To: product design
Subject: kick-off, large outdoor toy quadcopter

Our online brand needs a ready-to-fly quadcopter for beginners. Most returns on our present range are for broken arms, worn motors and wrongly fitted propellers, so this one has to survive the parcel and the first crashes. We plan 20,000 a year.

What it must do:
- Lift 3.7 N at each rotor, at no more than 7,600 rpm.
- Run on 11.1 V, hover on 90 W and fly for 9 minutes. Our chargers take three-cell packs with an XT60 plug.
- Carry our optional 12 g camera under the belly, with at least 60 mm of clear height above the ground.
- Weigh less than 900 g ready to fly.
- Fit, assembled, into 600 x 600 x 220 mm inside the carton.
- Drift sideways into a flat wall without a blade touching it.
- Take a hard landing on one foot: 30 N upward, or 15 N sideways at the ground.
- Fly outdoors over grass in dry weather.

What the owner must be able to do:
- Change the battery without tools.
- Replace a crashed arm with one small screwdriver, instead of sending the craft back.
- Change propellers with no chance of putting one on the wrong motor.
- Tell the front from the rear in the air.

Cost: it sells at 129 dollars, so aim for 50 dollars ex works, packed.

The maker is a toy factory that moulds plastics, solid and expanded, and assembles by hand. Two limits matter. Its moulds open straight, without side slides. Its expanded bead comes in one density only, 150 g/l.

Please come back with a layout, the loads worked through, and a plain list of what meets these targets and what does not.

## Design

**What 3.7 N per rotor asks for**

Four rotors give 14.8 N. I expect a craft of about 780 g, or 7.7 N, so it can lift nearly twice its weight. The other governing case is the landing: 30 N up or 15 N sideways on one foot, at the end of an arm.

Rotor speed is capped, so diameter has to make the lift. At equal speed, lift goes with the fourth power of diameter. If an 8 inch propeller gives 3.7 N, the same blade at 7 inches gives (7/8)^4 = 0.59 of that, 8.7 N in all, which barely hovers. Two 10 inch guards side by side would make the hull about 634 mm wide, over the carton's 600 mm. So it is 8 x 4 inch, with the rotor axes 190 mm from the centre and 269 mm apart.

**Direct drive**

The ideal power for 3.7 N through this disc is 25 W. At 70 % blade efficiency that is 36 W, or 0.045 N m at 7,600 rpm; I allow 0.07 N m for quick changes of speed. Geared brushed motors cost less, but brushes and gears wear, and worn motors are what comes back. A bought outrunner of 1,000 rpm/V gives 9.5 mN m per ampere, so it needs 4.7 A at full lift and 7.3 A at the peak. The speed controller cuts out at 8 A. The motor's own two ball bearings carry the rotor.

**A guard that is also the body**

Separate moulded hoops could be light, but they are hard, and they need mounts and a body shell besides. One bead-foam hull gives four rings, a spine and a cover over the electronics from one mould, and it cushions the craft in its carton. The price is weight, since the factory has only the 150 g/l bead.

The rings are 15 mm wide and 28 mm high and cover the full height of the blades round the outside of the craft. Their centres lie 6.9 mm inboard of the rotor axes, which trims the hull to 532 mm. The blades still clear the foam by about 11 mm at the tightest place, beside the spine. The body is a vault with 5 mm walls and a 6 mm crown, open below, so the mould draws straight.

A skin of 0.4 mm polystyrene sheet protects the back. An injection-moulded one would need about three times the thickness to fill 239 mm of length, and a dearer tool. The cost aim settles it: vacuum formed and routed. The safety warning is pad-printed on it in white.

**Arms that survive a landing**

The foot's load acts 149 mm beyond the clamp. An 8 x 6 mm tube has a section modulus of 34 mm³, so 30 N x 149 mm gives 130 MPa. Glass-filled nylon of that section would be past its strength when damp. Aluminium would hold, but adds some 13 g over four arms and stays bent after a worse crash. Pultruded carbon, bought cut to length, carries that bending: it bears over 600 MPa along its fibres. The sideways load also twists it, and 15 N x 112 mm / 69 mm³ gives 24 MPa of shear, which falls on the resin.

Pultruded tube splits from cross holes, so it has none. It is bonded at both ends: into the motor cup, and into a cap whose flat face screws to the hub. At 15 N sideways, 112 mm below the tube, each bond sees 1.1 to 1.3 MPa from the twist alone.

Vibration is the weak point. With 65 g at its end and a stiffness of 18 N/mm, the arm rings near 84 Hz, and hovering is at about 91 Hz. A 10 x 8 mm tube moves that only to about 122 Hz, still below the 127 Hz of full speed. So I reduce the cause instead: a balanced motor bell, and a 4.98 mm shank that centres each propeller in a reamed 5 mm bore. The hull's notches also squeeze the tubes by 0.2 mm a side, for damping.

**Hub and motor pods without slides**

The hub is a 1.6 mm plate of glass-filled nylon. Ribs that reach 14 mm above its underside run from each arm to the opposite one. Each arm hangs on two screws, which share about 200 N in the hard landing (30 x 149 / 22).

A closed pod round the tube would need side slides. It is therefore split at the tube's axis. The lower cup is ABS and holds the speed controller and lamp. The cover carries the motor and is glass-filled nylon, for a stiff seat under a warm motor. An aluminium collar clamps the two tongues round the tube, red in front and blue behind, so the pilot sees which way the craft points.

**Feet and belly**

The battery hangs under the hub. Legs that put the arms 112 mm above the ground leave 76 mm under its strap. Each nylon leg has two struts that lean and splay; this widens the stance and serves as mould draft. Foam pads meet the ground.

**A seat for each hand of propeller**

Clockwise motors have a seat 8 mm across with flats at 5.2 mm; the others have 7.2 mm and 5.8 mm. Each propeller's socket is 0.2 mm larger than its own seat, so neither seats on the other's motor. The flats drive the propeller. The nuts are M5, left-handed on the clockwise rotors, so that they tighten themselves.

The seats are 5.5 mm high and the propeller's hub 10 mm. The stud stands 5 mm above the hub, which gives the nut a full diameter of thread. A wrong propeller stands 5.5 mm too high, so its hub hides the stud by 0.5 mm and the nut finds no thread. A 2 mm seat with 6.2 mm of stud would still let it catch about 4 mm.

**Battery and wiring**

A three-cell 2.7 Ah pack holds 30 Wh. With 80 % of it used in 9 minutes, average power may be 160 W, which leaves room for climbs. A 4 Ah pack of the same kind would weigh about 280 g and take the craft, with wiring and camera, to some 910 g, over the limit.

The XT60 plug is the isolator. The flight board feeds each arm through an 8 A fuse. Two supply wires, a throttle wire and the lights' return run inside each tube to a keyed plug. No cable crosses a moving joint.

**Building and repair**

Each arm is built complete: motor on cover, harness through the tube, controller into the cup, then cover, leg and collar. The cap is bonded last, in a jig that holds the motor square within 0.3 degrees. The arms go on the hub, then the flight board, the tray, the hull from above, and the propellers. To change an arm, the owner removes the battery, tray and hull, pulls one plug and undoes two screws. The hull lifts off over the propellers, so they stay on. The spare arm comes with its propeller and nut fitted, because moving the old propeller would take a 1.6 mm bar for the nut besides the screwdriver.

**Check against the brief**

- Lift of 3.7 N at 7,600 rpm: to be tested. It takes a thrust coefficient of 0.11; a blade that falls short needs more pitch or chord.
- 11.1 V and XT60: met.
- Hover on 90 W: missed. That holds for a 679 g craft; at about 780 g I expect 110 W, and at 820 g, with wiring and camera, some 119 W. The single bead density leaves no cheap way down to 679 g: may hover take more than 90 W, as long as the 9 minutes hold?
- 9 minutes: met by calculation, 13 minutes at 110 W and 12 at 119 W; to be flown.
- Under 900 g: about 780 g, some 820 g with wiring and camera; an estimate until weighed.
- Carton: met, 532 x 532 x 196 mm.
- Parcel and first crashes: not shown; the inner packing is not drawn, and drop and crash loads have to be worked out.
- Camera: missed, as its clip is not designed. The 76 mm under the strap leaves 16 mm for camera and clip. I have to draw one that fits, and need the camera's height for it.
- Flat wall: clear at rest, as the rings stand 28 to 30 mm beyond the blade tips; how far the foam gives at drift speed is yet to be calculated. The rotors stay open above and below, so a finger can reach the blades. The motors therefore start only when both sticks are held down and inward for a second, and a blocked one stays off until the next start. Canopy and manual warn owners to keep hands and faces away and to unplug the pack before touching a blade. None of this keeps a finger out: the hazard stays open until grilles over and under the rotors are drawn.
- Hard landing: the tube holds in bending; its shear strength must come from the supplier. Leg, hub, screws and bonds are to be calculated, then tested.
- Dry weather over grass: to be tested; nothing is sealed, and dust can enter the pods' vents, which need a mesh if it does harm.
- Battery without tools: met, with a strap and a plug.
- Arm with one screwdriver: met. Four screws hold the tray, four the hull and two the arm: ten, all alike. The spare comes with propeller and nut fitted, at their extra cost. Motor hand and collar colour make four versions of the spare.
- Propellers: met. A wrong one stands 5.5 mm high over 5 mm of stud, so the nut cannot catch. Red and black propellers of one hand also interchange, which upsets only the colours.
- Front and rear: marked by the collars and by red front propellers; to be tested in the air.
- 50 dollars at 20,000 a year: not costed; it needs quotes, and the hand time to bond 80,000 arms. The formed canopy, bought tubes and motors, and slide-free moulds serve it.
- Arm vibration near hover speed is the main risk, and the first thing to test. If damping doesn't tame it, the arms need 12 x 10 mm tubes, near 164 Hz, with hub and pods to suit.

The model below still lacks the camera's clip and the rotors' grilles. It cannot go to the toolmaker without them.

design.py (build123d, millimetres) builds the pieces and their assembly, and ends with product, the parts list, where each made piece names the folder of its shop programs. Part 1 of 2:

FILE: design.py
"""Brushless toy quadcopter with a foam guard hull. The nose points to -y, the craft's left to +x."""
import math
from bisect import bisect
from functools import cache
from itertools import accumulate

from build123d import *


# ---- Rotor layout: front left, front right, rear right, rear left
ROTOR_R, ARM_Z = 190, 112
ARM_ANGLES = (-45, -135, 135, 45)
HANDS = (-1, 1, -1, 1)  # 1 turns anticlockwise from above
BLADE_ANGLES = (44, 131, 32, 137)
DRAFT, WALL, ROOT_R, CLAMP_GAP = 1.5, 1.4, 0.6, 0.3

RING_C, RING_IN, RING_OUT = 129.5, 121.5, 136.5
RING_LOW, RING_TOP, PARTING, BELLY_Z = 125, 153, 132, 108
RING_MID = (RING_IN + RING_OUT) / 2
SPINE_END = RING_C + RING_MID * math.pi / 2
RING_ROW = (RING_C - RING_OUT, RING_C - RING_IN, RING_LOW, RING_TOP, PARTING, 7, 5)
# One line runs from the tip of a front ring along the spine to the tip of a rear ring.
# Rows: way along it, across from and to, underside, top, widest line, fullness above and below it.
SPINE = [
    (-SPINE_END, *RING_ROW), (-318, *RING_ROW), (-292, -10, 7, 125, 153, 132, 7, 5), (-262, -15, 4, 125, 153, 132, 6, 5),
    (-231, -18, 2, 126, 156, 133, 4.5, 5), (-200, -23, 3, 133, 162, 141, 3.4, 5), (-165, -23, 14, 143, 172, 150, 2.9, 5),
    (-130, -20, 20, 148, 181, 155, 2.9, 5), (-108, -24, 24, 147, 186, 154, 2.9, 7), (-99, -27, 27, 137, 188, 151, 2.9, 10),
    (-90, -31, 31, 113, 190, 148, 2.9, 14), (-82, -34, 34, BELLY_Z, 191, 145, 2.9, 16), (-60, -42, 42, BELLY_Z, 194, 140, 2.9, 16),
    (-30, -53, 53, BELLY_Z, 195, 134, 2.8, 14), (0, -57, 57, BELLY_Z, 195, 132, 2.6, 12), (20, -55, 55, BELLY_Z, 193, 133, 2.6, 12),
    (40, -48, 48, BELLY_Z, 189, 136, 2.6, 12), (60, -38, 38, BELLY_Z, 184, 140, 2.6, 12), (80, -28, 28, BELLY_Z, 179, 145, 2.7, 12),
    (88, -25, 25, 113, 177, 147, 2.8, 12), (98, -22, 22, 135, 174, 150, 2.9, 8), (108, -19, 19, 143, 172, 150, 3, 6),
    (130, -17, 17, 142, 168, 149, 3.2, 5), (165, -13, 11, 135, 163, 142, 4, 5), (200, -10, 7, 129, 158, 136, 5.5, 5),
    (235, -8, 8, 126, 155, 133, 7, 5), (275, *RING_ROW), (SPINE_END, *RING_ROW)]
SPINE_STEP = 10
# Bridges: distance from the middle, width, underside, top, widest line
SIDE_BRIDGE, NOSE_BRIDGE, TAIL_BRIDGE = (233, 13, 125.4, 148, 131.7), (254, 13, 125.4, 151, 131.7), (197, 14, 135, 151, 140)
WEB_T, SIDE_WEB_Z, NOSE_WEB_Z, TAIL_WEB_Z = 5, 130, 140, 143
SIDE_WEBS = [[(30, -25), (90, -7), (112, 0), (90, 7), (30, 25)], [(150, 0), (190, -15), (226, -42), (226, 42), (190, 15)]]
NOSE_WEB = [(-1, -196), (6, -196), (28, -226), (52, -246), (-1, -246)]
TAIL_WEB = [(-1, 160), (3, 160), (8, 188), (-1, 188)]
SCOOP_R, SCOOP_FROM, SCOOP_TO = 16, (112, 177), (190, 149)  # the hollow between the rear rings: y and z of its floor
# Rings, bridges and spine are solid. The body is a closed vault, open below, with a keel at each end for an anchor
FOAM_WALL, FOAM_CROWN, BAY_ENDS, NOTCH_SQUEEZE = 5, 6, (-84, 81), 0.2  # the notches grip the arms and damp them
ANCHOR_Y, ANCHOR_PITCH, KEEL_HALF, KEEL_SPARE = (-75, 71), 8, 7, 11  # unlike distances, so that the hull fits one way round
ANCHOR_W, ANCHOR_H, ANCHOR_FLOOR, ANCHOR_PEG = 5.6, 18, 7.5, (3, 2.4)

# ---- Canopy: its edge seen from the side, y and z
CANOPY_T, CANOPY_GLUE = 0.4, 0.1
CANOPY_EDGE, CANOPY_ARCH_R = [(-118, 166), (-25, 170.5), (121, 157)], 230  # nose, turn and tail

# ---- Screws and their holes
SCREW_D, PILOT, CLEAR, BOSS_D = 2, 1.6, 2.2, 4.6
SCREW_L, LEG_SCREW_L, SET_SCREW_L, MOTOR_SCREW_L, BOARD_SCREW_L = 8, 16, 2, 5, 5
PILOT_SPARE = 0.6

# ---- Arm tube: uncut, bonded into its cup and its cap
TUBE_D, TUBE_BORE, TUBE_L, TUBE_START, BOND_PLAY = 8, 6, 125, 20, 0.1

# ---- Hub, arm caps and battery tray: z from the arms' axes
HUB_T, HUB_REACH, HUB_HALF, HUB_SIDE = 1.6, 50, 10.4, 25
HUB_SCREW_R, HUB_SCREW_SIDE, HUB_SCREW_Z, HUB_BOSS_TOP = 28, 7.6, -3, 6.6
RIB_T, RIB_SIDE, RIB_TOP, RIB_KNEE, RIB_END, YOKE_TOP = 1.4, 9, 14, 26, 4.5, 7
EAR_PAST, EAR_RIB_FROM, EAR_RIB_TOP, EAR_WINDOW = 7.5, 21.5, 10, (14, 30)
RIDGE_T, RIDGE_START, WIRE_EYE, WIRE_WINDOW = 1.3, 18.5, 5.4, (8.4, 12)  # the arm's plug passes the window
ARM_CAP_HALF, ARM_CAP_LUG = 7.5, (8, 20.4)
KEEPER_HALF, KEEPER_Z, KEEPER_DRAFT = 5.5, -3.8, 3  # a stirrup under the hub holds the strap out of the pack's way
POST_R, POST_D, POST_TOP, POST_CORE = 21, 5.6, 20, 3
INLET_X, INLET_SCREW_Y, INLET_FLANGE, INLET_MOUTH, INLET_H = 31.5, 11, (8.4, 28, 2), -4, 11  # XT60 panel plug with a plain flange
XT60, XT60_NOSE, XT60_GRIP, XT60_PITCH = (8.2, 15.8), (6, 13.4, 7.5), 8.5, 7.2  # XT60 standard
CONTACT_GRIP = 0.04
SOLDER_CUP, INLET_BOSS_Z = (3, 6), -5  # the leads are soldered into cups under the plug's hood
PACK, PACK_FRONT, PACK_EDGE = (34, 100, 26), -43.5, 2
TRAY_TOP, TRAY_PLAY, TRAY_REAR, TRAY_REAR_LEAN, TRAY_LUG_T, TRAY_LUG_D = -6, 1, 54, 10, 2.4, 7
TRAY_LIP, PACK_LIFT = (20, 1.5), 1.6  # the pack is lifted over a lip to go in
TRAY_FLOOR = TRAY_TOP - PACK[2] - PACK_LIFT
TRAY_GUSSET, TRAY_GUSSET_T = 11, 1  # a pair under each lug
TRAY_SCREWS = [(sx * 23.5, sy * 40) for sx in (-1, 1) for sy in (-1, 1)]
TRAY_GAP, TRAY_WINDOW, TRAY_WINDOW_Y = (32, 16), (24, 24), (-24, 29)  # open flanks and floor
STRAP_W, STRAP_T, STRAP_LUG = 10, 0.8, (45, 18)

# ---- Flight board
FC_SIDE, FC_CORNER, FC_T, FC_HOLE = 50, 30, 1.6, 3.5
GROMMET_D, GROMMET_BORE, GROMMET_LIP, GROMMET_SQUEEZE = 5.5, 2.6, 1.2, 0.2  # drawn free; the screw's shoulder sets the squeeze
FC_Z = POST_TOP + GROMMET_LIP - GROMMET_SQUEEZE
SHOULDER_L = FC_T + 2 * (GROMMET_LIP - GROMMET_SQUEEZE)
SOCKET_R, SOCKET, PLUG, PLUG_IN, PLUG_PITCH = 20, (7.4, 9.6, 9.9), (6, 6.8, 14), 6.4, 3  # Micro-Fit 3.0, four poles; latch and pegs are left off
FC_SUPPLY, FC_LEAD_HOLE, AERIAL_AT, AERIAL_D, AERIAL_L = (13, 3), 2.15, (-22.5, 6), 1, 31

# ---- Motor pod: x outward from the rotor's axis, z from the arm's axis
CUP_R, CUP_DEPTH, CUP_EDGE, POD_HALF, POD_WAIST, POD_END, POD_WALL = 18.5, 8, 4, 8.8, -30, -54, 1.2
NECK_R, NECK_FLARE, NECK_END, NECK_RIB_TOP = 6.2, (-58, 7.4), -65, 9.2
TUBE_END = TUBE_START + TUBE_L - ROTOR_R
CUP_SCREW_R, CUP_SCREW_ANGLES, CUP_SCREW_Z, COUNTERBORE = 15, (60, 140, -140, -60), 2.2, 4.4
NOTCH_R, NOTCH_W, NOTCH_ANGLES = 14.3, 6, (25, 98, -98, -25)
FLANK_TOP, DECK_TOP, MOTOR_Z, DECK_T, DECK_HOLE = 3, 6, 5, 1.8, 8
HOOD_TOP, HOOD_END, ARCH, ARCH_X = 10, -17.5, (5.4, 11.8), (-24, -17)  # the motor's leads enter the hood by the arch
PLUG_SLOT = (-6, 2.9)  # outer end and half width of the slot that the motor's plug passes
LEG_SCREWS = [(-50.6, side * 5.9) for side in (-1, 1)]
LEG_PAD, LEG_PEG_X, LEG_PEG_D = (-36.5, 9.3), -42, 2  # peg
ESC_Z, ESC_T, ESC_HOLE, ESC_POSTS, ESC_POST_D = -3.6, 1, 1.6, [(-21, -7.4), (-21, 7.4), (13, 0)], 3
ESC_EDGE = [(-43, 6.6), (-30, 6.6), (-20, 10), (-15, 10), (-15, 6.6), (-8, 6.6), (-8, 10), (11, 10), (15.5, 5)]  # half of the board
ESC_SUPPLY, ESC_SIGNAL = (-40, 1.7), (-40, 4.6)  # x and y of each pair of pads
# Micro-Fit 3.0, three poles in a row; the latch is left off
PHASE_SOCKET, PHASE_PLUG, PHASE_SOCKET_X, PHASE_PINS_X, PHASE_PEG = (9.9, 12.6, 4.4), (14, 9.8, 3.2), -19, -10.1, (-14.42, 3)
SOCKET_PLAY = 0.3  # the cover clears the motor's socket at its sides and top

# ---- Sleeve on the arm, and the lamp cover under the cup
SLEEVE_D, SLEEVE_BORE, SLEEVE_L, CHAMFER = 13, 10.6, 16, 0.3
TONGUE_L, TONGUE_R = 14, 5.25  # the sleeve's screws press the tongues of cup and cover onto the tube
LAMP_D, LAMP_T, LAMP_FLANGE, LAMP_PROUD = 18, 1, 1.3, 1.5

# ---- Leg and foot
LEG_HEAD_T, STRUT_X, STRUT_W, STRUT_T, STRUT_LEAN, STRUT_SPLAY = 3, -47.5, 9.5, 3, 17, 8
FOOT_R, FOOT_X, FOOT_HEEL, FOOT_ARCH, FOOT_T, KNEE_R, INSTEP_R = 20.4, -7, -15, -17, 3, 9, 8
PAD_H, PAD_T = 18, 4
PAD_Z = PAD_H - ARM_Z
TENON_T, TENON_H, TENON_ARC = 1.4, 5, 160

# ---- Motor, a bought outrunner 1810: z from its seat
CAN_D, CAN_BORE, CAN_Z, MAGNET_BORE = 23, 21.6, 6, 18.5
BASE_H, BASE_HUB_D, STEM_TOP, MOTOR_PCD, MOTOR_THREAD, VENT_D = 5, 10.6, 20.7, 16, 2, 4.2
LEAD_SLEEVE, LEAD_END = (5, 2.6), -16.5
STATOR_D, STATOR_BORE, STATOR_Z, STATOR_H, SLOTS = 18, 9, 8, 10, 12
YOKE_D, TOOTH_W, SHOE_T, SLOT_MOUTH, COIL_OVER = 11.2, 1.3, 0.7, 1.2, 1.7
SHAFT_D, COLLAR_D, COLLAR_H, MOTOR_PLAY = 3, 5, 1.5, 0.04
CAP_CEILING, CAP_RIM, CAP_CROWN, CAP_HUB_D, CAP_HOLES, CAP_HOLE_D, CAP_HOLE_R = 21.2, 22.8, 25.3, 10, 6, 4, 7.3
PROP_Z, SEAT_H, SHANK_D, SHANK_TOP = 26, 5.5, 4.98, 34.5  # the plain shank centres the propeller
SEATS = {-1: (8, 5.2), 1: (7.2, 5.8)}  # diameter and flats of each hand: neither takes the other's propeller
STUD_D, STUD_PITCH, STUD_TOP, RELIEF_D, RELIEF_W = 5, 0.8, 41, 3.8, 1  # M5; a wrong propeller stands on the seat and hides it

# ---- Propeller, 8 x 4 inch. Rows: radius, leading edge, trailing edge, thickness, pitch angle
PROP_HUB_D, PROP_HUB_H, PROP_BORE, PROP_PLAY, BLADE_STEP = 11, 10, 5, 0.2, 5
BLADE = [(3, 3.2, -3.2, 3.2, 14), (12, 4.8, -5.2, 2.9, 27), (25, 8, -10, 2.3, 27), (40, 10.5, -12, 2, 22), (55, 10.5, -12, 1.8, 17),
         (70, 9.5, -11, 1.6, 13.5), (85, 7.5, -9, 1.5, 11), (95, 5, -6, 1.4, 10), (100, 2.5, -3.5, 1.3, 9.5), (101.6, 0.3, -1.3, 1.1, 9)]
NUT_D, NUT_COLLAR, NUT_R, OGIVE_R, NUT_TIP_R = 10, 2.9, 4.7, 16, 1.5
NUT_THREAD, NUT_DRILL, NUT_DRILLED, TOMMY_D, TOMMY_Z = 7.4, 4.2, 8.8, 1.6, 8.3
DRILL_POINT = 118


def slope(degrees):
    return math.tan(math.radians(degrees))


def polar(radius, degrees, side=0.0):
    """The point at that radius and angle, moved sideways by side."""
    c, s = math.cos(math.radians(degrees)), math.sin(math.radians(degrees))
    return radius * c - side * s, radius * s + side * c


def drill_tip(d):
    return d / 2 / slope(DRILL_POINT / 2)


CUP_SCREWS = [polar(CUP_SCREW_R, a) for a in CUP_SCREW_ANGLES]
MOTOR_SCREWS = [polar(MOTOR_PCD / 2, a) for a in ARM_ANGLES]
MOTOR_VENTS = [polar(MOTOR_PCD / 2, a) for a in (-90, 0, 90)]
HUB_SCREWS = [polar(HUB_SCREW_R, a, side * HUB_SCREW_SIDE) for a in ARM_ANGLES for side in (-1, 1)]
ANCHORS = [(0, y) for y in ANCHOR_Y]
HULL_SCREWS = [(0, y + side * ANCHOR_PITCH / 2) for y in ANCHOR_Y for side in (-1, 1)]
INLET_SCREWS = [(INLET_X, side * INLET_SCREW_Y) for side in (-1, 1)]
POSTS = [polar(POST_R, a + 45) for a in ARM_ANGLES]
UP, DOWN = (Align.CENTER, Align.CENTER, Align.MIN), (Align.CENTER, Align.CENTER, Align.MAX)


def posts(spots, d, z0, z1, draft=0.0):
    """Bosses, pegs or holes of diameter d at z0, which narrow toward z1 by the draft."""
    high, planes = abs(z1 - z0), [Plane((x, y, z0), z_dir=(0, 0, z1 - z0)) for x, y in spots]
    return [Solid.make_cone(d / 2, d / 2 - high * slope(draft), high, p) if draft else Solid.make_cylinder(d / 2, high, p) for p in planes]


def bosses(spots, d, z0, z1, draft=1.0):
    """Posts that stand on a plate at z0, with a fillet at the root."""
    high = abs(z1 - z0)
    with BuildPart() as boss:
        with BuildSketch(Plane.XZ) as half:
            Polygon((0, -0.2), (d / 2 + 1, -0.2), (d / 2 + 1, 0), (d / 2, 0), (d / 2 - high * slope(draft), high), (0, high), align=None)
            fillet(half.vertices().sort_by_distance((d / 2, 0, 0))[0], ROOT_R)
        revolve(axis=Axis.Z)
    return [Location((x, y, z0), (180 * (z1 < z0), 0, 0)) * boss.part for x, y in spots]


def block(x0, x1, half, z0, z1, draft=DRAFT):
    """A box from x0 to x1 and half to each side at z0, which narrows toward z1 by the draft."""
    way, high, long = math.copysign(1, z1 - z0), abs(z1 - z0), x1 - x0
    lean = high * slope(draft)
    return Solid.make_wedge(long, high, 2 * half, lean, lean, long - lean, 2 * half - lean, Plane((x0, way * half, z0), (1, 0, 0), (0, -way, 0)))


def rod(d, x0, x1):
    return Solid.make_cylinder(d / 2, x1 - x0, Plane.YZ.offset(x0))


def rib(corners, thick):
    """A drafted rib along x, from its corners in x and z."""
    xs, zs = zip(*corners)
    with BuildPart() as part:
        with BuildSketch(Plane.XZ):
            Polygon(*corners, align=None)
        extrude(amount=thick, both=True)
        add(block(min(xs), max(xs), thick / 2, min(zs), max(zs) + 1, 0.7), mode=Mode.INTERSECT)
    return part.part


def even(rows, step, sizes):
    """Rows at even steps, on curves that pass through the given ones and never overshoot them."""
    steps = [math.hypot(b[0] - a[0], max(abs(v - u) for u, v in zip(a[1:sizes + 1], b[1:sizes + 1]))) for a, b in zip(rows, rows[1:])]
    rates = [[(v - u) / h for u, v in zip(a, b)] for a, b, h in zip(rows, rows[1:], steps)]
    slopes = [rates[0], *([2 * p * q / (p + q) if p * q > 0 else 0 for p, q in zip(a, b)] for a, b in zip(rates, rates[1:])), rates[-1]]
    out, count = [], round(sum(steps) / step)
    for i in range(count):
        s, k = i * sum(steps) / count, 0
        while s > steps[k]:
            s, k = s - steps[k], k + 1
        t, h = s / steps[k], steps[k]
        out.append([(1 + 2 * t) * (1 - t) ** 2 * a + t * (1 - t) ** 2 * h * p + t * t * (3 - 2 * t) * b + t * t * (t - 1) * h * q
                    for a, b, p, q in zip(rows[k], rows[k + 1], slopes[k], slopes[k + 1])])
    return [*out, rows[-1]]


# ---------------------------------------------------------------- hull and canopy

def section(plane, u0, u1, z0, z1, mid, upper, lower):
    """A rounded outline, widest at height mid, that leans in from there by the draft. Fullness 2 is an ellipse, 8 nearly square."""
    centre, half, edges = (u0 + u1) / 2, (u1 - u0) / 2, []
    for high, power in ((z1 - mid, upper), (z0 - mid, lower)):
        lean = slope(DRAFT) * abs(high)
        turns = [k * math.pi / 400 for k in range(401)]
        rise = [math.sin(t) ** (2 / power) if 0 < k < 400 else 0 for k, t in enumerate(turns)]
        fine = [Vector(centre + (half - lean * r) * math.copysign(abs(math.cos(t)) ** (2 / power), math.cos(t)), mid + high * r) for t, r in zip(turns, rise)]
        run = [0, *accumulate((b - a).length for a, b in zip(fine, fine[1:]))]
        spots = [(bisect(run, s := run[-1] * k / 16) - 1, s) for k in range(1, 16)]
        points = [fine[0], *(fine[i] + (fine[i + 1] - fine[i]) * ((s - run[i]) / (run[i + 1] - run[i])) for i, s in spots), fine[-1]]
        ways = [Vector(-lean, way * high).normalized() * (run[-1] / 16) for way in (1, -1)]
        edges.append(Edge.make_spline(points, ways, parameters=list(range(17)), scale=False))
    return plane * Wire(edges)


def station(way):
    """The plane across the spine, or across the ring that it runs into."""
    turn, end = max(abs(way) - RING_C, 0) / RING_MID, math.copysign(1, way)
    across = Vector(math.cos(turn), -end * math.sin(turn), 0)
    origin = Vector(RING_C, end * RING_C, 0) - across * RING_C if turn else Vector(0, way, 0)
    return Plane(origin, across, across.cross(Vector(0, 0, 1)))


def bridge(reach, width, low, top, mid):
    """A hollow arc across +x that runs out in the two rings on that side."""
    gap, ring = reach - RING_C, RING_OUT - 0.6
    radius = (gap ** 2 + RING_C ** 2 - ring ** 2) / (2 * (ring - gap))
    half = math.degrees(math.atan2(RING_C, gap + radius))
    pivot = Axis((reach + radius, 0, 0), (0, 0, 1))
    return Solid.revolve(Face(section(Plane.XZ, reach - width, reach, low, top, mid, 6, 4)).rotate(pivot, -half), 2 * half, pivot)


def scoop(grow=0):
    start, end = (Vector(0, y, z + SCOOP_R) for y, z in (SCOOP_FROM, SCOOP_TO))
    return Solid.make_cylinder(SCOOP_R + grow, 100, Plane(start, z_dir=end - start))


@cache
def hull_half():
    """The left half of rings, spine, belly, bridges and webs."""
    ring = Solid.revolve(Face(section(station(-SPINE_END), *RING_ROW)), 225, Axis((RING_C, -RING_C, 0), (0, 0, 1))).split(Plane.XZ)
    with BuildPart() as skin:
        add(Solid.make_loft([section(station(row[0]), *row[1:]) for row in even(SPINE, SPINE_STEP, 4)]))
        add([ring, ring.mirror(Plane.XZ)])
        add(scoop(), mode=Mode.SUBTRACT)
        add(bridge(*SIDE_BRIDGE))
        add(bridge(*NOSE_BRIDGE).rotate(Axis.Z, -90))
        add(bridge(*TAIL_BRIDGE).rotate(Axis.Z, 90))
        for z, webs in ((SIDE_WEB_Z, SIDE_WEBS), (NOSE_WEB_Z, [NOSE_WEB]), (TAIL_WEB_Z, [TAIL_WEB])):
            with BuildSketch(Plane.XY.offset(z)):
                for web in webs:
                    Polygon(*web, align=None)
            extrude(amount=WEB_T, dir=(0, 0, 1))
        split(bisect_by=Plane.YZ)
    return skin.part


def bay_section(y, u0, u1, low, top, mid, upper, lower):
    """The body's section less its wall: an arch on two legs that spread by the draft."""
    arch = section(Plane.XZ.offset(-y), u0 + FOAM_WALL, u1 - FOAM_WALL, low, top - FOAM_CROWN, mid, upper, lower).edges().sort_by(Axis.Z)[-1]
    high = mid - BELLY_Z + 4
    feet = [end + Vector(math.copysign(high * slope(0.7), end.X), 0, -high) for end in (arch @ 1, arch @ 0)]
    return Wire([arch, *Wire.make_polygon([arch @ 1, *feet, arch @ 0], close=False).edges()])


def anchor_form(grow):
    with BuildPart() as form:
        with BuildSketch():
            SlotCenterToCenter(ANCHOR_PITCH, ANCHOR_W + 2 * grow, rotation=90)
        extrude(amount=ANCHOR_H + grow, taper=1)
    return form.part


@cache
def hull_bay():
    """The hollow under the body, with a notch for each arm and a pocket in each keel"""
    fine, seat = even(SPINE, 0.5, 4), ARM_Z + HUB_T
    with BuildPart() as bay:
        add(Solid.make_loft([bay_section(*min(fine, key=lambda row: abs(row[0] - y))) for y in range(-88, 89, 8)]))
        add(block(*BAY_ENDS, RING_C, BELLY_Z - 3, 2 * ARM_Z, 1).rotate(Axis.Z, 90), mode=Mode.INTERSECT)
        for y in ANCHOR_Y:
            keel = block(abs(y) - KEEL_SPARE, RING_C, KEEL_HALF, seat, 2 * ARM_Z, -0.7)
            add(keel.rotate(Axis.Z, math.copysign(90, y)), mode=Mode.SUBTRACT)
            add(Pos(0, y, seat) * anchor_form(BOND_PLAY / 2))
        with BuildSketch(Plane.YZ.offset(HUB_REACH), mode=Mode.PRIVATE) as notch:
            r = TUBE_D / 2 - NOTCH_SQUEEZE
            with BuildLine():
                ThreePointArc((-r, ARM_Z), (0, ARM_Z + r), (r, ARM_Z))
                Polyline((r, ARM_Z), (r + 1, BELLY_Z - 2), (-r - 1, BELLY_Z - 2), (-r, ARM_Z))
            make_face()
        add(on_arms(extrude(notch.sketch, amount=KEEL_SPARE + TUBE_START, mode=Mode.PRIVATE)))
    return bay.part


def make_hull():
    with BuildPart() as hull:
        add(hull_half())
        mirror(about=Plane.YZ)
        add(hull_bay(), mode=Mode.SUBTRACT)
    return hull.part


def canopy_form(grow):
    """The back of the spine, grown by that much."""
    fine = even(SPINE, 0.5, 4)
    rows = [min(fine, key=lambda row: abs(row[0] - y)) for y in range(-130, 131, SPINE_STEP)]
    return Solid.make_loft([section(Plane.XZ.offset(-y), u0 - grow, u1 + grow, mid - 10, z1 + grow, mid, upper, 3) for y, u0, u1, _, z1, mid, upper, _ in rows])


def canopy_edge():
    """The lower edge from the side: an arch, and a long hollow that runs out at the tail."""
    with BuildLine() as edge:
        arch = RadiusArc(*CANOPY_EDGE[:2], CANOPY_ARCH_R)
        TangentArc(*CANOPY_EDGE[1:], tangent=arch % 1)
    return edge.edges().sort_by(Axis.X)


def make_canopy():
    nose, tail, top = CANOPY_EDGE[0], CANOPY_EDGE[-1], 2 * ARM_Z
    with BuildPart() as canopy:
        add(canopy_form(CANOPY_GLUE + CANOPY_T))
        add(canopy_form(CANOPY_GLUE), mode=Mode.SUBTRACT)
        with BuildSketch(Plane.YZ):
            with BuildLine():
                add(canopy_edge())
                Polyline(tail, (tail[0], top), (nose[0], top), nose)
            make_face()
        extrude(amount=RING_C, both=True, mode=Mode.INTERSECT)
    return canopy.part


def anchor_cores():
    """The hollow in the anchor's upper part, and a deeper one between its screws."""
    core = ANCHOR_W - 2 * POD_WALL - 2 * ANCHOR_H * slope(1)
    with BuildPart() as cores:
        with BuildSketch(Plane.XY.offset(ANCHOR_H)):
            SlotCenterToCenter(ANCHOR_PITCH, core + 0.4, rotation=90)
        extrude(amount=ANCHOR_FLOOR - ANCHOR_H, taper=0.7)
        add(posts([(0, 0)], core, ANCHOR_FLOOR, POD_WALL, 1))
    return cores.part


def anchor_pilots():
    return posts([(0, side * ANCHOR_PITCH / 2) for side in (-1, 1)], PILOT, 0, ANCHOR_FLOOR)


def make_anchor():
    """An oblong plug that is glued into a blind pocket of the keel from below; a peg sets it on the hub"""
    with BuildPart() as anchor:
        add(anchor_form(0))
        add(posts([(0, 0)], ANCHOR_PEG[0], 0, -ANCHOR_PEG[1], 2 * DRAFT))
        add(anchor_cores(), mode=Mode.SUBTRACT)
        add(anchor_pilots(), mode=Mode.SUBTRACT)
    return anchor.part


# ---------------------------------------------------------------- hub, arm caps and battery tray

def on_arms(solid):
    return [solid.rotate(Axis.Z, a) for a in ARM_ANGLES]


def ridge(way):
    """A half-round ridge over or under a tube."""
    return rod(TUBE_D + 2 * RIDGE_T, 0, HUB_REACH) & block(RIDGE_START, HUB_REACH - 0.2, TUBE_D, 0, way * TUBE_D, 2)


def tube_seat():
    """It ends in a smaller eye, which stops the tube and keeps the wires off its cut edge."""
    return rod(TUBE_D + BOND_PLAY, TUBE_START - 0.1, HUB_REACH + 2) + rod(WIRE_EYE, RIDGE_START - 1, TUBE_START)


def hub_ribs():
    """Two ribs run from each arm to the one opposite and carry its bending, which a yoke hands them; two more stiffen each ear, and one ties each post."""
    end = HUB_REACH - 0.4
    through = rib([(-end, HUB_T), (end, HUB_T), (end, RIB_END), (RIB_KNEE, RIB_TOP), (-RIB_KNEE, RIB_TOP), (-end, RIB_END)], RIB_T)
    yoke = rib([(-RIB_SIDE, HUB_T), (RIB_SIDE, HUB_T), (RIB_SIDE, RIB_END), (TUBE_D / 2, YOKE_TOP), (-TUBE_D / 2, YOKE_TOP), (-RIB_SIDE, RIB_END)], RIB_T)
    ribs = on_arms(Pos(0, RIB_SIDE, 0) * through) + on_arms(Pos(end - RIB_T, 0, 0) * Rot(0, 0, 90) * yoke)
    for y in ANCHOR_Y:
        tip = abs(y) + ANCHOR_PITCH / 2
        ear = rib([(EAR_RIB_FROM, HUB_T), (tip, HUB_T), (tip, RIB_END), (EAR_RIB_FROM, EAR_RIB_TOP)], POD_WALL)
        ribs += [(Pos(0, side * RIB_SIDE, 0) * ear).rotate(Axis.Z, math.copysign(90, y)) for side in (-1, 1)]
    crossing = RIB_SIDE * math.sqrt(2)
    return ribs + on_arms(rib([(crossing, HUB_T), (POST_R - 2, HUB_T), (POST_R - 2, EAR_RIB_TOP), (crossing, EAR_RIB_TOP)], POD_WALL).rotate(Axis.Z, 45))


def keeper_window():
    return block(-KEEPER_HALF, KEEPER_HALF, KEEPER_HALF, HUB_T, KEEPER_Z, KEEPER_DRAFT)


def hub_pilots():
    return posts(HUB_SCREWS, PILOT, 0, HUB_SCREW_Z + SCREW_L + PILOT_SPARE)


def post_cores():
    return posts(POSTS, POST_CORE, 0, POST_TOP - SCREW_L + 2, DRAFT)


def make_hub():
    """The centre cross, with a flat seat for each arm's cap, the posts of the flight board and an ear for each anchor"""
    with BuildPart() as hub:
        with BuildSketch():
            Rectangle(2 * HUB_SIDE, 2 * HUB_SIDE)
            for angle in ARM_ANGLES[:2]:
                RectangleRounded(2 * HUB_REACH, 2 * HUB_HALF, 1, rotation=angle)
            with Locations((0, sum(ANCHOR_Y) / 2)):
                RectangleRounded(2 * HUB_HALF, ANCHOR_Y[1] - ANCHOR_Y[0] + 2 * EAR_PAST, 2)
            with Locations((INLET_X - 1, 0)):
                RectangleRounded(INLET_FLANGE[0] + 8, INLET_FLANGE[1] + 8, 3)
            with Locations(*TRAY_SCREWS):
                Circle(BOSS_D - 0.4)
            with Locations(*HUB_SCREWS):
                Circle(BOSS_D - 1.2)
        extrude(amount=HUB_T)
        add(hub_ribs())
        add(on_arms(ridge(1)))
        add(bosses(HUB_SCREWS, BOSS_D, HUB_T, HUB_BOSS_TOP) + bosses(POSTS, POST_D, HUB_T, POST_TOP, DRAFT))
        add(bosses(TRAY_SCREWS, BOSS_D + 0.4, 0, TRAY_TOP) + bosses(INLET_SCREWS, BOSS_D, 0, INLET_BOSS_Z))
        add(block(0.3 - KEEPER_HALF, KEEPER_HALF - 0.3, KEEPER_HALF + WALL, 0, KEEPER_Z - WALL, KEEPER_DRAFT))
        add([keeper_window(), *on_arms(tube_seat())], mode=Mode.SUBTRACT)
        with BuildSketch():
            with Locations((INLET_X, 0)):
                RectangleRounded(XT60[0] + 0.4, XT60[1] + 0.4, 0.5)
            with PolarLocations(RIDGE_START - WIRE_WINDOW[0] / 2 - 0.1, len(ARM_ANGLES), ARM_ANGLES[0]):
                RectangleRounded(*WIRE_WINDOW, 1)
            with GridLocations(0, 2 * (HUB_SIDE + 2) + EAR_WINDOW[1], 1, 2):
                RectangleRounded(*EAR_WINDOW, 3)
            with Locations(*HULL_SCREWS):
                Circle(CLEAR / 2)
            with Locations(*ANCHORS):
                Circle((ANCHOR_PEG[0] + 0.3) / 2)
        extrude(amount=HUB_T, both=True, mode=Mode.SUBTRACT)
        add(hub_pilots() + post_cores(), mode=Mode.SUBTRACT)
        add(posts(POSTS, PILOT, POST_TOP, POST_TOP - SCREW_L), mode=Mode.SUBTRACT)
        add(posts(TRAY_SCREWS, PILOT, TRAY_TOP, HUB_T) + posts(INLET_SCREWS, PILOT, INLET_BOSS_Z, HUB_T), mode=Mode.SUBTRACT)
    return hub.part


def make_arm_cap():
    """The root of an arm: the tube is bonded into it, and its flat face, screwed to the hub, keeps the motor upright"""
    with BuildPart() as cap:
        with BuildSketch(), Locations(((RIDGE_START + HUB_REACH) / 2 - 0.1, 0)):
            RectangleRounded(HUB_REACH - RIDGE_START + 0.2, 2 * ARM_CAP_HALF, 1)
        extrude(amount=-HUB_T)
        with BuildSketch(), Locations((HUB_SCREW_R, 0)):
            RectangleRounded(*ARM_CAP_LUG, 2)
        extrude(amount=HUB_SCREW_Z, taper=2)
        add(ridge(-1))
        add(tube_seat(), mode=Mode.SUBTRACT)
        add(posts([(HUB_SCREW_R, side * HUB_SCREW_SIDE) for side in (-1, 1)], CLEAR, 0, HUB_SCREW_Z), mode=Mode.SUBTRACT)
    return cap.part


def tray_box(grow):
    """The battery's room, or with a wall's thickness the tray's outside; the rear is open, and its edges lean."""
    front, rear, floor = PACK_FRONT - TRAY_PLAY - grow, TRAY_REAR + (0 if grow else 10), TRAY_FLOOR - grow
    with BuildPart() as box:
        add(block(front, rear, PACK[0] / 2 + TRAY_PLAY + grow, floor, TRAY_TOP, -1).rotate(Axis.Z, 90))
        fillet([e for e in box.edges() if e.center().Z < TRAY_TOP - 1 and e.center().Y < rear - 1], ROOT_R + grow)
        split(bisect_by=Plane((0, rear, floor), z_dir=(0, -1, -slope(TRAY_REAR_LEAN))))
    return box.part


def tray_flanks():
    """The opening in both flanks, where the strap lies and fingers grip the pack."""
    with BuildPart() as gap:
        with BuildSketch(Plane.YZ):
            Polygon((-TRAY_GAP[1], TRAY_FLOOR), (TRAY_GAP[1], TRAY_FLOOR), (TRAY_GAP[0], TRAY_TOP), (-TRAY_GAP[0], TRAY_TOP), align=None)
        extrude(amount=PACK[1], both=True)
    return gap.part


def tray_gussets():
    x, y, flank, under = *TRAY_SCREWS[-1], PACK[0] / 2 + TRAY_PLAY + WALL, TRAY_TOP - TRAY_LUG_T
    with BuildPart() as gusset:
        with BuildSketch(Plane.XZ):
            Polygon((-x, under), (-flank, under - TRAY_GUSSET), (flank, under - TRAY_GUSSET), (x, under), align=None)
        extrude(amount=TRAY_GUSSET_T / 2, both=True)
        add(block(-2 * x, 2 * x, TRAY_GUSSET_T / 2, under, under - TRAY_GUSSET, 0.75), mode=Mode.INTERSECT)
    return [Pos(0, end * y + side * (TRAY_LUG_D - TRAY_GUSSET_T) / 2, 0) * gusset.part for end in (-1, 1) for side in (-1, 1)]


def make_tray():
    lip = PACK_FRONT + PACK[1] + TRAY_PLAY
    with BuildPart() as tray:
        add(tray_box(WALL))
        with BuildSketch(Plane.XY.offset(TRAY_TOP)):
            for y in {y for _, y in TRAY_SCREWS}:
                with Locations((0, y)):
                    SlotCenterToCenter(2 * TRAY_SCREWS[-1][0], TRAY_LUG_D)
        extrude(amount=-TRAY_LUG_T)
        add(tray_gussets())
        add(tray_box(0), mode=Mode.SUBTRACT)
        add(tray_flanks(), mode=Mode.SUBTRACT)
        with BuildSketch(Plane.XY.offset(TRAY_FLOOR)):
            RectangleRounded(*STRAP_LUG, 3)
            with Locations((0, lip + WALL)):
                Rectangle(TRAY_LIP[0], TRAY_LIP[0] / 2, align=(Align.CENTER, Align.MAX))
        extrude(amount=-WALL)
        add(block(lip, lip + WALL, TRAY_LIP[0] / 2, TRAY_FLOOR, TRAY_FLOOR + TRAY_LIP[1]).rotate(Axis.Z, 90))
        with BuildSketch(Plane.XY.offset(TRAY_FLOOR)):
            with Locations(*((0, y) for y in TRAY_WINDOW_Y)):
                RectangleRounded(*TRAY_WINDOW, 5)
            with GridLocations(PACK[0] + 2, 0, 2, 1):
                RectangleRounded(2, STRAP_W + 1.5, 0.5)
        extrude(amount=-WALL, mode=Mode.SUBTRACT)
        add(posts(TRAY_SCREWS, CLEAR, TRAY_TOP, TRAY_TOP - TRAY_LUG_T), mode=Mode.SUBTRACT)
    return tray.part


def make_battery():
    with BuildPart() as pack:
        Box(*PACK, align=(Align.CENTER, Align.MIN, Align.MIN))
        fillet(pack.edges(), PACK_EDGE)
        with Locations((-6, PACK[1] + 2, 7)):
            Box(12.4, 6, 4.2)  # four-pole balance plug, 2.5 mm pitch
    return pack.part


def make_strap():
    """Round the tray's floor and the pack, and over the hub's stirrup; its origin lies under the floor."""
    half, top, peak = PACK[0] / 2, PACK[2] + WALL, KEEPER_Z - TRAY_FLOOR + WALL
    lean = math.degrees(math.atan2(peak - top + PACK_EDGE / 3, half - KEEPER_HALF))
    shoulder = top - PACK_EDGE + PACK_EDGE * slope(45 - lean / 2)
    side = [(half, 0), (half, shoulder), (KEEPER_HALF, peak)]
    with BuildPart() as strap:
        with BuildSketch(Plane.XZ):
            with BuildSketch(mode=Mode.PRIVATE) as inside:
                Polygon(*side, *((-x, z) for x, z in side[::-1]), align=None)
                fillet(inside.vertices().group_by(Axis.Y)[1], PACK_EDGE)
            offset(inside.sketch, STRAP_T)
            add(inside.sketch, mode=Mode.SUBTRACT)
        extrude(amount=STRAP_W / 2, both=True)
    return strap.part


def xt60_outline(wide, long):
    """The XT60 section, keyed by two cut corners."""
    with BuildSketch() as outline:
        RectangleRounded(wide, long, 0.5)
        with Locations((wide / 2, long / 2), (-wide / 2, long / 2)):
            Rectangle(wide / 2.5, wide / 2.5, rotation=45, mode=Mode.SUBTRACT)
    return outline.sketch


def make_inlet():
    """Its flange lies on the hub, so that it lifts out with the flight board."""
    with BuildPart() as inlet:
        with BuildSketch(Plane.XY.offset(INLET_MOUTH)):
            add(xt60_outline(*XT60))
        extrude(amount=INLET_H - INLET_MOUTH)
        with BuildSketch():
            SlotOverall(INLET_FLANGE[1], INLET_FLANGE[0], rotation=90)
        extrude(amount=INLET_FLANGE[2])
        with BuildSketch(Plane.XY.offset(INLET_MOUTH)):
            add(xt60_outline(*XT60_NOSE[:2]))
        extrude(amount=XT60_NOSE[2], mode=Mode.SUBTRACT)
        add(posts([(0, side * INLET_SCREW_Y) for side in (-1, 1)], CLEAR, 0, INLET_FLANGE[2]), mode=Mode.SUBTRACT)
        add(posts([(0, side * XT60_PITCH / 2) for side in (-1, 1)], SOLDER_CUP[0], INLET_H, INLET_H - SOLDER_CUP[1]), mode=Mode.SUBTRACT)
    return inlet.part


def make_battery_plug():
    with BuildPart() as plug:
        extrude(xt60_outline(*XT60), amount=-XT60_GRIP)
        extrude(xt60_outline(*(v + CONTACT_GRIP for v in XT60_NOSE[:2])), amount=XT60_NOSE[2])
    return plug.part


# ---------------------------------------------------------------- boards and plugs

def make_flight_board():
    with BuildPart() as board:
        with BuildSketch():
            Rectangle(FC_SIDE, FC_SIDE)
            Rectangle(2 * FC_CORNER, 2 * FC_CORNER, rotation=45, mode=Mode.INTERSECT)
            with Locations(*POSTS):
                Circle(FC_HOLE / 2, mode=Mode.SUBTRACT)
            with Locations((FC_SUPPLY[0], 0)), GridLocations(0, 2 * FC_SUPPLY[1], 1, 2):
                Circle(FC_LEAD_HOLE / 2, mode=Mode.SUBTRACT)
        extrude(amount=FC_T)
    return board.part


def make_speed_controller():
    with BuildPart() as board:
        with BuildSketch() as outline:
            Polygon(*((x, -y) for x, y in ESC_EDGE), *ESC_EDGE[::-1], align=None)
            fillet([v for v in outline.vertices() if (v.X, abs(v.Y)) in ESC_EDGE[4:6]], 1)
            with Locations(*ESC_POSTS):
                Circle(ESC_HOLE / 2, mode=Mode.SUBTRACT)
            with Locations((PHASE_PEG[0], 0)):
                Circle(PHASE_PEG[1] / 2, mode=Mode.SUBTRACT)
        extrude(amount=ESC_T)
    return board.part


def phase_outline(grow=0.0):
    """The section of the motor's plug, keyed by one cut corner."""
    with BuildSketch() as outline:
        Rectangle(PHASE_PLUG[1] + grow, PHASE_PLUG[2] + grow)
        chamfer(outline.vertices().sort_by_distance((*PHASE_PLUG[1:], 0))[0], 0.8)
    return outline.sketch


def make_motor_socket():
    """The origin lies in the middle of its mouth, which faces -x."""
    with BuildPart() as socket:
        Box(*PHASE_SOCKET, align=(Align.MIN, Align.CENTER, Align.CENTER))
        with BuildSketch(Plane.YZ):
            add(phase_outline())
        extrude(amount=PLUG_IN, mode=Mode.SUBTRACT)
    return socket.part


def make_motor_plug():
    rear = PLUG_IN - PHASE_PLUG[0]
    with BuildPart() as plug:
        with BuildSketch(Plane.YZ):
            add(phase_outline(CONTACT_GRIP))
        extrude(amount=PLUG_IN)
        Box(-rear, PHASE_PLUG[1], PHASE_PLUG[2] + 0.7, align=(Align.MAX, Align.CENTER, Align.CENTER))
        with BuildSketch(Plane.YZ.offset(rear)), GridLocations(PLUG_PITCH, 0, 3, 1):
            Rectangle(2.3, 2.3)
        extrude(amount=3, mode=Mode.SUBTRACT)
    return plug.part


def make_aerial():
    with BuildPart() as aerial:
        Cylinder(AERIAL_D / 2, AERIAL_L, align=UP)
    return aerial.part


def make_grommet():
    with BuildPart() as grommet:
        Cylinder(GROMMET_D / 2, FC_T + 2 * GROMMET_LIP, align=UP)
        with BuildSketch(Plane.XY.offset(GROMMET_LIP)):
            Circle(GROMMET_D)
            Circle(FC_HOLE / 2, mode=Mode.SUBTRACT)
        extrude(amount=FC_T, mode=Mode.SUBTRACT)
        Hole(GROMMET_BORE / 2)
    return grommet.part


def plug_outline(grow=0.0):
    """The plug's section, keyed by one cut corner."""
    with BuildSketch() as outline:
        Rectangle(PLUG[0] + grow, PLUG[1] + grow)
        chamfer(outline.vertices().sort_by_distance((*PLUG[:2], 0))[0], 0.8)
    return outline.sketch


def make_arm_socket():
    with BuildPart() as socket:
        Box(*SOCKET, align=UP)
        with BuildSketch(Plane.XY.offset(SOCKET[2])):
            add(plug_outline())
        extrude(amount=-PLUG_IN, mode=Mode.SUBTRACT)
    return socket.part


def make_arm_plug():
    with BuildPart() as plug:
        extrude(plug_outline(CONTACT_GRIP), amount=PLUG[2])
        with Locations((0, 0, PLUG_IN)):
            Box(PLUG[0] + 1, PLUG[1], PLUG[2] - PLUG_IN, align=UP)
        with Locations((0, 0, PLUG[2])), GridLocations(PLUG_PITCH, PLUG_PITCH, 2, 2):
            Box(2.3, 2.3, 3, align=DOWN, mode=Mode.SUBTRACT)
    return plug.part


# ---------------------------------------------------------------- arm, pod and leg

def make_tube():
    with BuildPart() as tube:
        add(rod(TUBE_D, 0, TUBE_L))
        add(rod(TUBE_BORE, 0, TUBE_L), mode=Mode.SUBTRACT)
    return tube.part


def pod_outline(inset, end):
    """A keyhole: the round cup, flanks that run in to the waist, and a straight tail to end."""
    radius, half = CUP_R - inset, POD_HALF - inset
    turn = math.degrees(math.atan2(POD_HALF, POD_WAIST) - math.acos(CUP_R / math.hypot(POD_WAIST, POD_HALF)))
    x, y = polar(radius, turn)
    waist = x - (y - half) * slope(180 - turn)
    tail = [(end, half)] if end < waist - 1 else []
    with BuildSketch() as outline:
        with BuildLine():
            ThreePointArc((x, -y), (radius, 0), (x, y))
            Polyline((x, y), (waist, half), *tail, *((u, -v) for u, v in tail), (waist, -half), (x, -y))
        make_face()
    return outline.sketch


def neck(z, way):
    """Half of the pod's round neck and of the tongue in the sleeve, from the parting at z."""
    tip = NECK_END - TONGUE_L
    with BuildPart() as part:
        with BuildSketch():
            Polygon((tip, 0), (POD_END + 2, 0), (POD_END + 2, NECK_FLARE[1]), (POD_END, NECK_FLARE[1]), (NECK_FLARE[0], NECK_R), (NECK_END, NECK_R),
                    (NECK_END, TONGUE_R), (tip + 2 * CHAMFER, TONGUE_R), (tip, TONGUE_R - CHAMFER), align=None)
        revolve(axis=Axis.X)
        add(block(tip, 0, CUP_R, z, way * CUP_R, 1), mode=Mode.INTERSECT)
    return part.part


def pod_seat(play=0.0):
    return rod(TUBE_D + play, NECK_END - SLEEVE_L, TUBE_END + 1)


def saddle(z):
    """A rib under the tube's end and the bosses of the clamp screws, from the parting to the wall at z"""
    return [block(TUBE_END - POD_WALL - 0.2, TUBE_END - 0.2, CUP_R, 0, z, -0.5), *posts(LEG_SCREWS, BOSS_D, 0, z, -0.5)]


def tub(inset, end):
    with BuildPart() as part:
        extrude(pod_outline(inset, end), amount=CUP_DEPTH - inset, dir=(0, 0, -1), taper=DRAFT)
        rim = [e for e in part.edges().group_by(Axis.Z)[0] if e.center().X > end + 1]
        fillet(rim, CUP_EDGE - inset)
    return part.part


@cache
def cup_room():
    """The hollow for the speed controller, with the seat in which the tube is bonded"""
    with BuildPart() as room:
        add(tub(POD_WALL, POD_END + POD_WALL))
        add(saddle(-CUP_DEPTH), mode=Mode.SUBTRACT)
        add(block(POD_END, TUBE_END - 1, POD_WALL / 2, -1, -CUP_DEPTH, -0.5), mode=Mode.SUBTRACT)  # a web from the leg's head to the tube
        add(posts(CUP_SCREWS, BOSS_D + 0.4, 0, -CUP_DEPTH, -1), mode=Mode.SUBTRACT)
        add(posts(ESC_POSTS, ESC_POST_D, ESC_Z, -CUP_DEPTH, -1), mode=Mode.SUBTRACT)
        add(posts(ESC_POSTS, ESC_HOLE - 0.2, ESC_Z, ESC_Z + ESC_T - 0.1), mode=Mode.SUBTRACT)
        add(pod_seat(BOND_PLAY))
        add(posts(CUP_SCREWS, PILOT + 0.1, 0, CUP_SCREW_Z - SCREW_L - PILOT_SPARE, 0.6))
    return room.part


def make_cup():
    with BuildPart() as cup:
        add(tub(0, POD_END))
        add(neck(0, -1))
        add(block(POD_END - 0.4, LEG_PAD[0], LEG_PAD[1], 0, -CUP_DEPTH))
        add(cup_room(), mode=Mode.SUBTRACT)
        add(posts(LEG_SCREWS, CLEAR, 0, -CUP_DEPTH, -0.6), mode=Mode.SUBTRACT)
        add(posts([(LEG_PEG_X, 0)], LEG_PEG_D + 0.15, -CUP_DEPTH, -CUP_DEPTH + POD_WALL), mode=Mode.SUBTRACT)
        add(posts([(0, 0)], LAMP_D + BOND_PLAY, -CUP_DEPTH, -CUP_DEPTH + POD_WALL), mode=Mode.SUBTRACT)
    return cup.part


def vault(half, top, x0, x1):
    """A half-round hood along x, with draft on its ends."""
    with BuildPart() as part:
        with BuildSketch(Plane.YZ.offset(x0)):
            with Locations((0, CLAMP_GAP)):
                Ellipse(half, top - CLAMP_GAP)
        extrude(amount=x1 - x0)
        add(block(x0, x1, CUP_R, CLAMP_GAP, top + 1, 4), mode=Mode.INTERSECT)
    return part.part


def cover_body(inset, end, deck):
    with BuildPart() as body:
        with BuildSketch(Plane.XY.offset(CLAMP_GAP)):
            add(pod_outline(inset + 0.2, POD_WAIST))
        extrude(amount=FLANK_TOP - CLAMP_GAP - inset, dir=(0, 0, 1), taper=2 * DRAFT)
        add(posts([(0, 0)], 2 * (CUP_R - inset), CLAMP_GAP, deck, DRAFT))
        if not inset:
            fillet(body.edges().group_by(Axis.Z)[-1], 0.8)
        add(vault(POD_HALF - inset, HOOD_TOP - inset, end, HOOD_END - inset))
        add(vault(ARCH[0] - inset, ARCH[1] - inset, ARCH_X[0] + inset, ARCH_X[1] + inset / 2))
    return body.part


def cover_notches():
    """Vents in the cover's rim."""
    return [block(NOTCH_R, CUP_R + 3, NOTCH_W / 2, 0, DECK_TOP + 1, -3).rotate(Axis.Z, a) for a in NOTCH_ANGLES]


@cache
def cover_room():
    """The hollow under the cover, with the tube's seat, a relief over the motor's socket and the slot for its plug"""
    long, wide, high = (size + SOCKET_PLAY for size in PHASE_SOCKET)
    with BuildPart() as room:
        add(cover_body(POD_WALL, POD_END + POD_WALL, MOTOR_Z - DECK_T))
        add(block(ARCH_X[1] - 1, PLUG_SLOT[0], PLUG_SLOT[1] + 0.3, CLAMP_GAP, DECK_TOP + 0.5, 2 * DRAFT))
        add(saddle(HOOD_TOP), mode=Mode.SUBTRACT)
        add(posts(CUP_SCREWS, COUNTERBORE + 2.4, CLAMP_GAP, DECK_TOP, -1), mode=Mode.SUBTRACT)
        add(posts(ESC_POSTS, ESC_POST_D - 0.4, ESC_Z + ESC_T, HOOD_TOP, -0.6), mode=Mode.SUBTRACT)
        add(block(PHASE_SOCKET_X - SOCKET_PLAY, PHASE_SOCKET_X + long, (wide + SOCKET_PLAY) / 2, ESC_Z + ESC_T + high, CLAMP_GAP, -DRAFT))
        add(pod_seat())
        add(posts(LEG_SCREWS, PILOT, 0, LEG_SCREW_L - CUP_DEPTH - LEG_HEAD_T + PILOT_SPARE))
    return room.part


def make_cover():
    with BuildPart() as cover:
        add(cover_body(0, POD_END, DECK_TOP))
        add(neck(CLAMP_GAP, 1))
        add(rib([(NECK_END + 0.2, TONGUE_R), (POD_END + 1, TONGUE_R), (POD_END + 1, NECK_RIB_TOP), (NECK_END + 0.2, NECK_R + 0.2)], WALL))
        add(cover_room(), mode=Mode.SUBTRACT)
        add(posts(CUP_SCREWS, BOSS_D, CLAMP_GAP, 0) + posts(ESC_POSTS, ESC_POST_D - 0.4, ESC_Z + ESC_T, CLAMP_GAP, -0.6))
        add(cover_notches(), mode=Mode.SUBTRACT)
        add(posts([(0, 0)], CAN_D + 0.3, MOTOR_Z, DECK_TOP + 1, -DRAFT), mode=Mode.SUBTRACT)
        add(posts(CUP_SCREWS, COUNTERBORE, CUP_SCREW_Z, DECK_TOP + 1, -1), mode=Mode.SUBTRACT)
        add(posts(CUP_SCREWS + MOTOR_SCREWS, CLEAR, 0, DECK_TOP), mode=Mode.SUBTRACT)
        add(posts(MOTOR_VENTS, VENT_D, 0, DECK_TOP) + posts([(0, 0)], DECK_HOLE, 0, DECK_TOP), mode=Mode.SUBTRACT)
    return cover.part


def make_sleeve():
    """The coloured collar round the pod's tongues, with a set screw above and below."""
    with BuildPart() as sleeve:
        Cylinder(SLEEVE_D / 2, SLEEVE_L, align=UP)
        chamfer(sleeve.edges().filter_by(GeomType.CIRCLE), CHAMFER)
        Hole(SLEEVE_BORE / 2)
        chamfer(sleeve.edges(Select.LAST).filter_by(GeomType.CIRCLE).sort_by(Axis.Z)[0], CHAMFER)
        with Locations((0, 0, SLEEVE_L / 2)):
            Cylinder(SCREW_D / 2, 2 * SLEEVE_D, rotation=(0, 90, 0), mode=Mode.SUBTRACT)
    return sleeve.part


def lamp_room():
    deep = POD_WALL + LAMP_PROUD
    with BuildPart() as room:
        add(posts([(0, 0)], LAMP_D - 2 * LAMP_T, LAMP_T, LAMP_T - deep, DRAFT))
        fillet(room.edges().group_by(Axis.Z)[0], LAMP_PROUD - LAMP_T)
    return room.part


def make_lamp_cover():
    """A milky dish in the cup's floor, under the lights of the speed controller; the origin lies under its flange"""
    with BuildPart() as lamp:
        add(posts([(0, 0)], LAMP_D, 0, -POD_WALL - LAMP_PROUD, 0.7))
        fillet(lamp.edges().group_by(Axis.Z)[0], LAMP_PROUD - 0.1)
        Cylinder(LAMP_D / 2 + LAMP_FLANGE, LAMP_T, align=UP)
        add(lamp_room(), mode=Mode.SUBTRACT)
    return lamp.part


def horseshoe(radius, centre, top):
    """A round-nosed wedge that narrows from the foot upward by the struts' splay."""
    with BuildPart() as wedge:
        with BuildSketch(Plane.XY.offset(PAD_Z)):
            with Locations((centre - FOOT_R * 2, 0)):
                SlotCenterToCenter(FOOT_R * 4, 2 * radius)
        extrude(amount=top - PAD_Z, taper=STRUT_SPLAY)
    return wedge.part

def leg_flank(filled=False):
    """The leg from the side: head, leaning strut, knee and sole. Filled, it takes in the air under head and strut."""
    top, head, sole = -CUP_DEPTH, -CUP_DEPTH - LEG_HEAD_T, PAD_Z + FOOT_T
    back = lambda z: STRUT_X + (head - z) * slope(STRUT_LEAN)
    knee, instep, toe = (back(PAD_Z), PAD_Z), (back(sole) + STRUT_W, sole), FOOT_X + FOOT_R + 1
    under = [(POD_END - (head - PAD_Z) * slope(4), PAD_Z)] if filled else [(STRUT_X, head), knee]
    with BuildPart() as flank:
        with BuildSketch(Plane.XZ) as side:
            Polygon((POD_END, top), (POD_END, head), *under, (toe, PAD_Z), (toe, sole), instep, (back(top) + STRUT_W, top), align=None)
            fillet(side.vertices().sort_by_distance((*instep, 0))[0], INSTEP_R)
            if not filled:
                fillet(side.vertices().sort_by_distance((*knee, 0))[0], KNEE_R)
                fillet(side.vertices().sort_by_distance((STRUT_X, head, 0))[0], 0.8)
        extrude(amount=FOOT_R + 1, both=True)
    return flank.part


def tenon():
    """The curved rib under the sole, round which the pad is glued."""
    with BuildPart() as rib:
        with BuildSketch(Plane.XY.offset(PAD_Z)):
            SlotArc(CenterArc((FOOT_X, 0), FOOT_R - PAD_T - TENON_T / 2, -TENON_ARC / 2, TENON_ARC, mode=Mode.PRIVATE), TENON_T)
        extrude(amount=TENON_H, dir=(0, 0, -1), taper=1)
    return rib.part


def make_leg():
    with BuildPart() as leg:
        add(leg_flank())
        add(horseshoe(FOOT_R, FOOT_X, -CUP_DEPTH), mode=Mode.INTERSECT)
        add(horseshoe(FOOT_R - STRUT_T, FOOT_ARCH, -CUP_DEPTH - LEG_HEAD_T), mode=Mode.SUBTRACT)
        add(tenon())
        add(posts([(LEG_PEG_X, 0)], LEG_PEG_D, -CUP_DEPTH, -CUP_DEPTH + POD_WALL - 0.1))
        add(posts(LEG_SCREWS, CLEAR, -CUP_DEPTH, -CUP_DEPTH - LEG_HEAD_T), mode=Mode.SUBTRACT)
    return leg.part


def make_foot_pad():
    with BuildPart() as pad:
        with BuildSketch(Plane.XY.offset(PAD_Z)):
            with Locations((FOOT_X - FOOT_R, 0)):
                SlotCenterToCenter(2 * FOOT_R, 2 * FOOT_R)
                SlotCenterToCenter(2 * FOOT_R, 2 * (FOOT_R - PAD_T), mode=Mode.SUBTRACT)
            with Locations((FOOT_HEEL, 0)):
                Rectangle(4 * FOOT_R, 4 * FOOT_R, align=(Align.MAX, Align.CENTER), mode=Mode.SUBTRACT)
        extrude(amount=PAD_H, dir=(0, 0, -1), taper=DRAFT)
        fillet(pad.edges().group_by(Axis.Z)[0], 1)
    return pad.part


# ---------------------------------------------------------------- motor

@cache
def make_stator():
    """The motor's fixed part: base, bearing tube, laminations and the sleeve over its leads."""
    with BuildPart() as stator:
        Cylinder(CAN_D / 2, BASE_H, align=UP)
        chamfer(stator.edges().filter_by(GeomType.CIRCLE), CHAMFER)
        Cylinder(BASE_HUB_D / 2, STATOR_Z, align=UP)
        Cylinder(STATOR_BORE / 2, STEM_TOP, align=UP)
        with BuildSketch(Plane.XY.offset(STATOR_Z)):
            Circle(STATOR_D / 2)
            Circle(STATOR_D / 2 - SHOE_T, mode=Mode.SUBTRACT)
            with PolarLocations(STATOR_D / 2, SLOTS, start_angle=180 / SLOTS):
                Rectangle(3 * SHOE_T, SLOT_MOUTH, mode=Mode.SUBTRACT)
            with PolarLocations((YOKE_D + STATOR_D - 2 * SHOE_T) / 4, SLOTS):
                Rectangle((STATOR_D - YOKE_D) / 2, TOOTH_W)
            Circle(YOKE_D / 2)
        extrude(amount=STATOR_H)
        with BuildSketch(Plane.YZ.offset(LEAD_END)), Locations((0, BASE_H / 2)):
            SlotOverall(*LEAD_SLEEVE)
        extrude(amount=-LEAD_END - MOTOR_PCD / 2)
        Hole((SHAFT_D + MOTOR_PLAY) / 2)
        Cylinder(COLLAR_D / 2 + 0.5, COLLAR_H, align=UP, mode=Mode.SUBTRACT)
        add(posts(MOTOR_SCREWS, MOTOR_THREAD, 0, BASE_H) + posts(MOTOR_VENTS, VENT_D, 0, BASE_H), mode=Mode.SUBTRACT)
    return stator.part


def make_winding():
    """A coil on each tooth, and the ring of links under them."""
    inner, outer, middle = YOKE_D / 2 + 0.15, STATOR_D / 2 - SHOE_T - 0.25, STATOR_Z + STATOR_H / 2
    with BuildPart() as coil:
        for r in (inner, outer):
            with BuildSketch(Plane.YZ.offset(r)), Locations((0, middle)):
                SlotOverall(STATOR_H + 2 * COIL_OVER, 2 * r * slope(180 / SLOTS) - 0.3, rotation=90)
        loft(ruled=True)
        with Locations((inner, 0, middle)):
            Box(STATOR_D, TOOTH_W, STATOR_H, mode=Mode.SUBTRACT)
    with BuildPart() as winding:
        with BuildSketch(Plane.XY.offset(STATOR_Z - COIL_OVER - 0.7)):
            Circle(outer - 0.2)
            Circle(inner + 0.6, mode=Mode.SUBTRACT)
        extrude(amount=1)
        with PolarLocations(0, SLOTS):
            add(coil.part)
    return winding.part


def make_bell(hand):
    """The motor's turning part: can, magnets, shaft and the propeller's seat and stud."""
    (seat, flats), shaft, collar, c = SEATS[hand], SHAFT_D / 2, COLLAR_D / 2, CHAMFER
    low, high, seat_top, thread = COLLAR_H - MOTOR_PLAY, STEM_TOP + MOTOR_PLAY, PROP_Z + SEAT_H, SHANK_TOP + RELIEF_W
    with BuildPart() as bell:
        with BuildSketch(Plane.XZ):
            Polygon((0, c), (collar, c), (collar, low), (shaft, low), (shaft, high), (collar, high), (collar, CAP_CEILING), (CAN_BORE / 2, CAP_CEILING),
                    (CAN_BORE / 2, STATOR_Z + STATOR_H), (MAGNET_BORE / 2, STATOR_Z + STATOR_H), (MAGNET_BORE / 2, STATOR_Z), (CAN_BORE / 2, STATOR_Z),
                    (CAN_BORE / 2, CAN_Z), (CAN_D / 2, CAN_Z), (CAN_D / 2, CAP_RIM - 0.5), (CAN_D / 2 - 0.5, CAP_RIM), (CAP_HUB_D / 2, CAP_CROWN),
                    (CAP_HUB_D / 2, PROP_Z), (seat / 2, PROP_Z), (seat / 2, seat_top - c), (seat / 2 - c, seat_top), (SHANK_D / 2, seat_top),
                    (SHANK_D / 2, SHANK_TOP - c), (RELIEF_D / 2, SHANK_TOP), (RELIEF_D / 2, thread), (STUD_D / 2, thread), (STUD_D / 2, STUD_TOP - 2 * c),
                    (STUD_D / 2 - 2 * c, STUD_TOP), (0, STUD_TOP), align=None)
        revolve(axis=Axis.Z)
        with Locations((0, 0, PROP_Z)), GridLocations(0, flats + seat, 1, 2):
            Box(seat, seat, SEAT_H, align=UP, mode=Mode.SUBTRACT)
        with Locations((0, 0, CAP_CEILING)), PolarLocations(CAP_HOLE_R, CAP_HOLES):
            Cylinder(CAP_HOLE_D / 2, PROP_Z - CAP_CEILING, align=UP, mode=Mode.SUBTRACT)
    return bell.part


# ---------------------------------------------------------------- propeller and screws

def aerofoil(r, lead, trail, thick, pitch):
    """A blade section at radius r, fuller on top and toward the leading edge."""
    c, s, edges = math.cos(math.radians(pitch)), math.sin(math.radians(pitch)), []
    for share in (0.72, -0.28):
        turns = [k * math.pi / 8 for k in range(9)]
        chord = [(lead + trail) / 2 + (lead - trail) / 2 * math.cos(t) for t in turns]
        points = [(r, u * c, u * s + share * thick * (math.sin(t) + 0.08 * math.sin(2 * t) + 0.11 * math.sin(3 * t)) / 0.9) for u, t in zip(chord, turns)]
        ways = [Vector(0, 0, share * thick * k) for k in (1.65, -1.3)]
        edges.append(Edge.make_spline(points, ways, parameters=turns, scale=False))
    return Wire(edges)
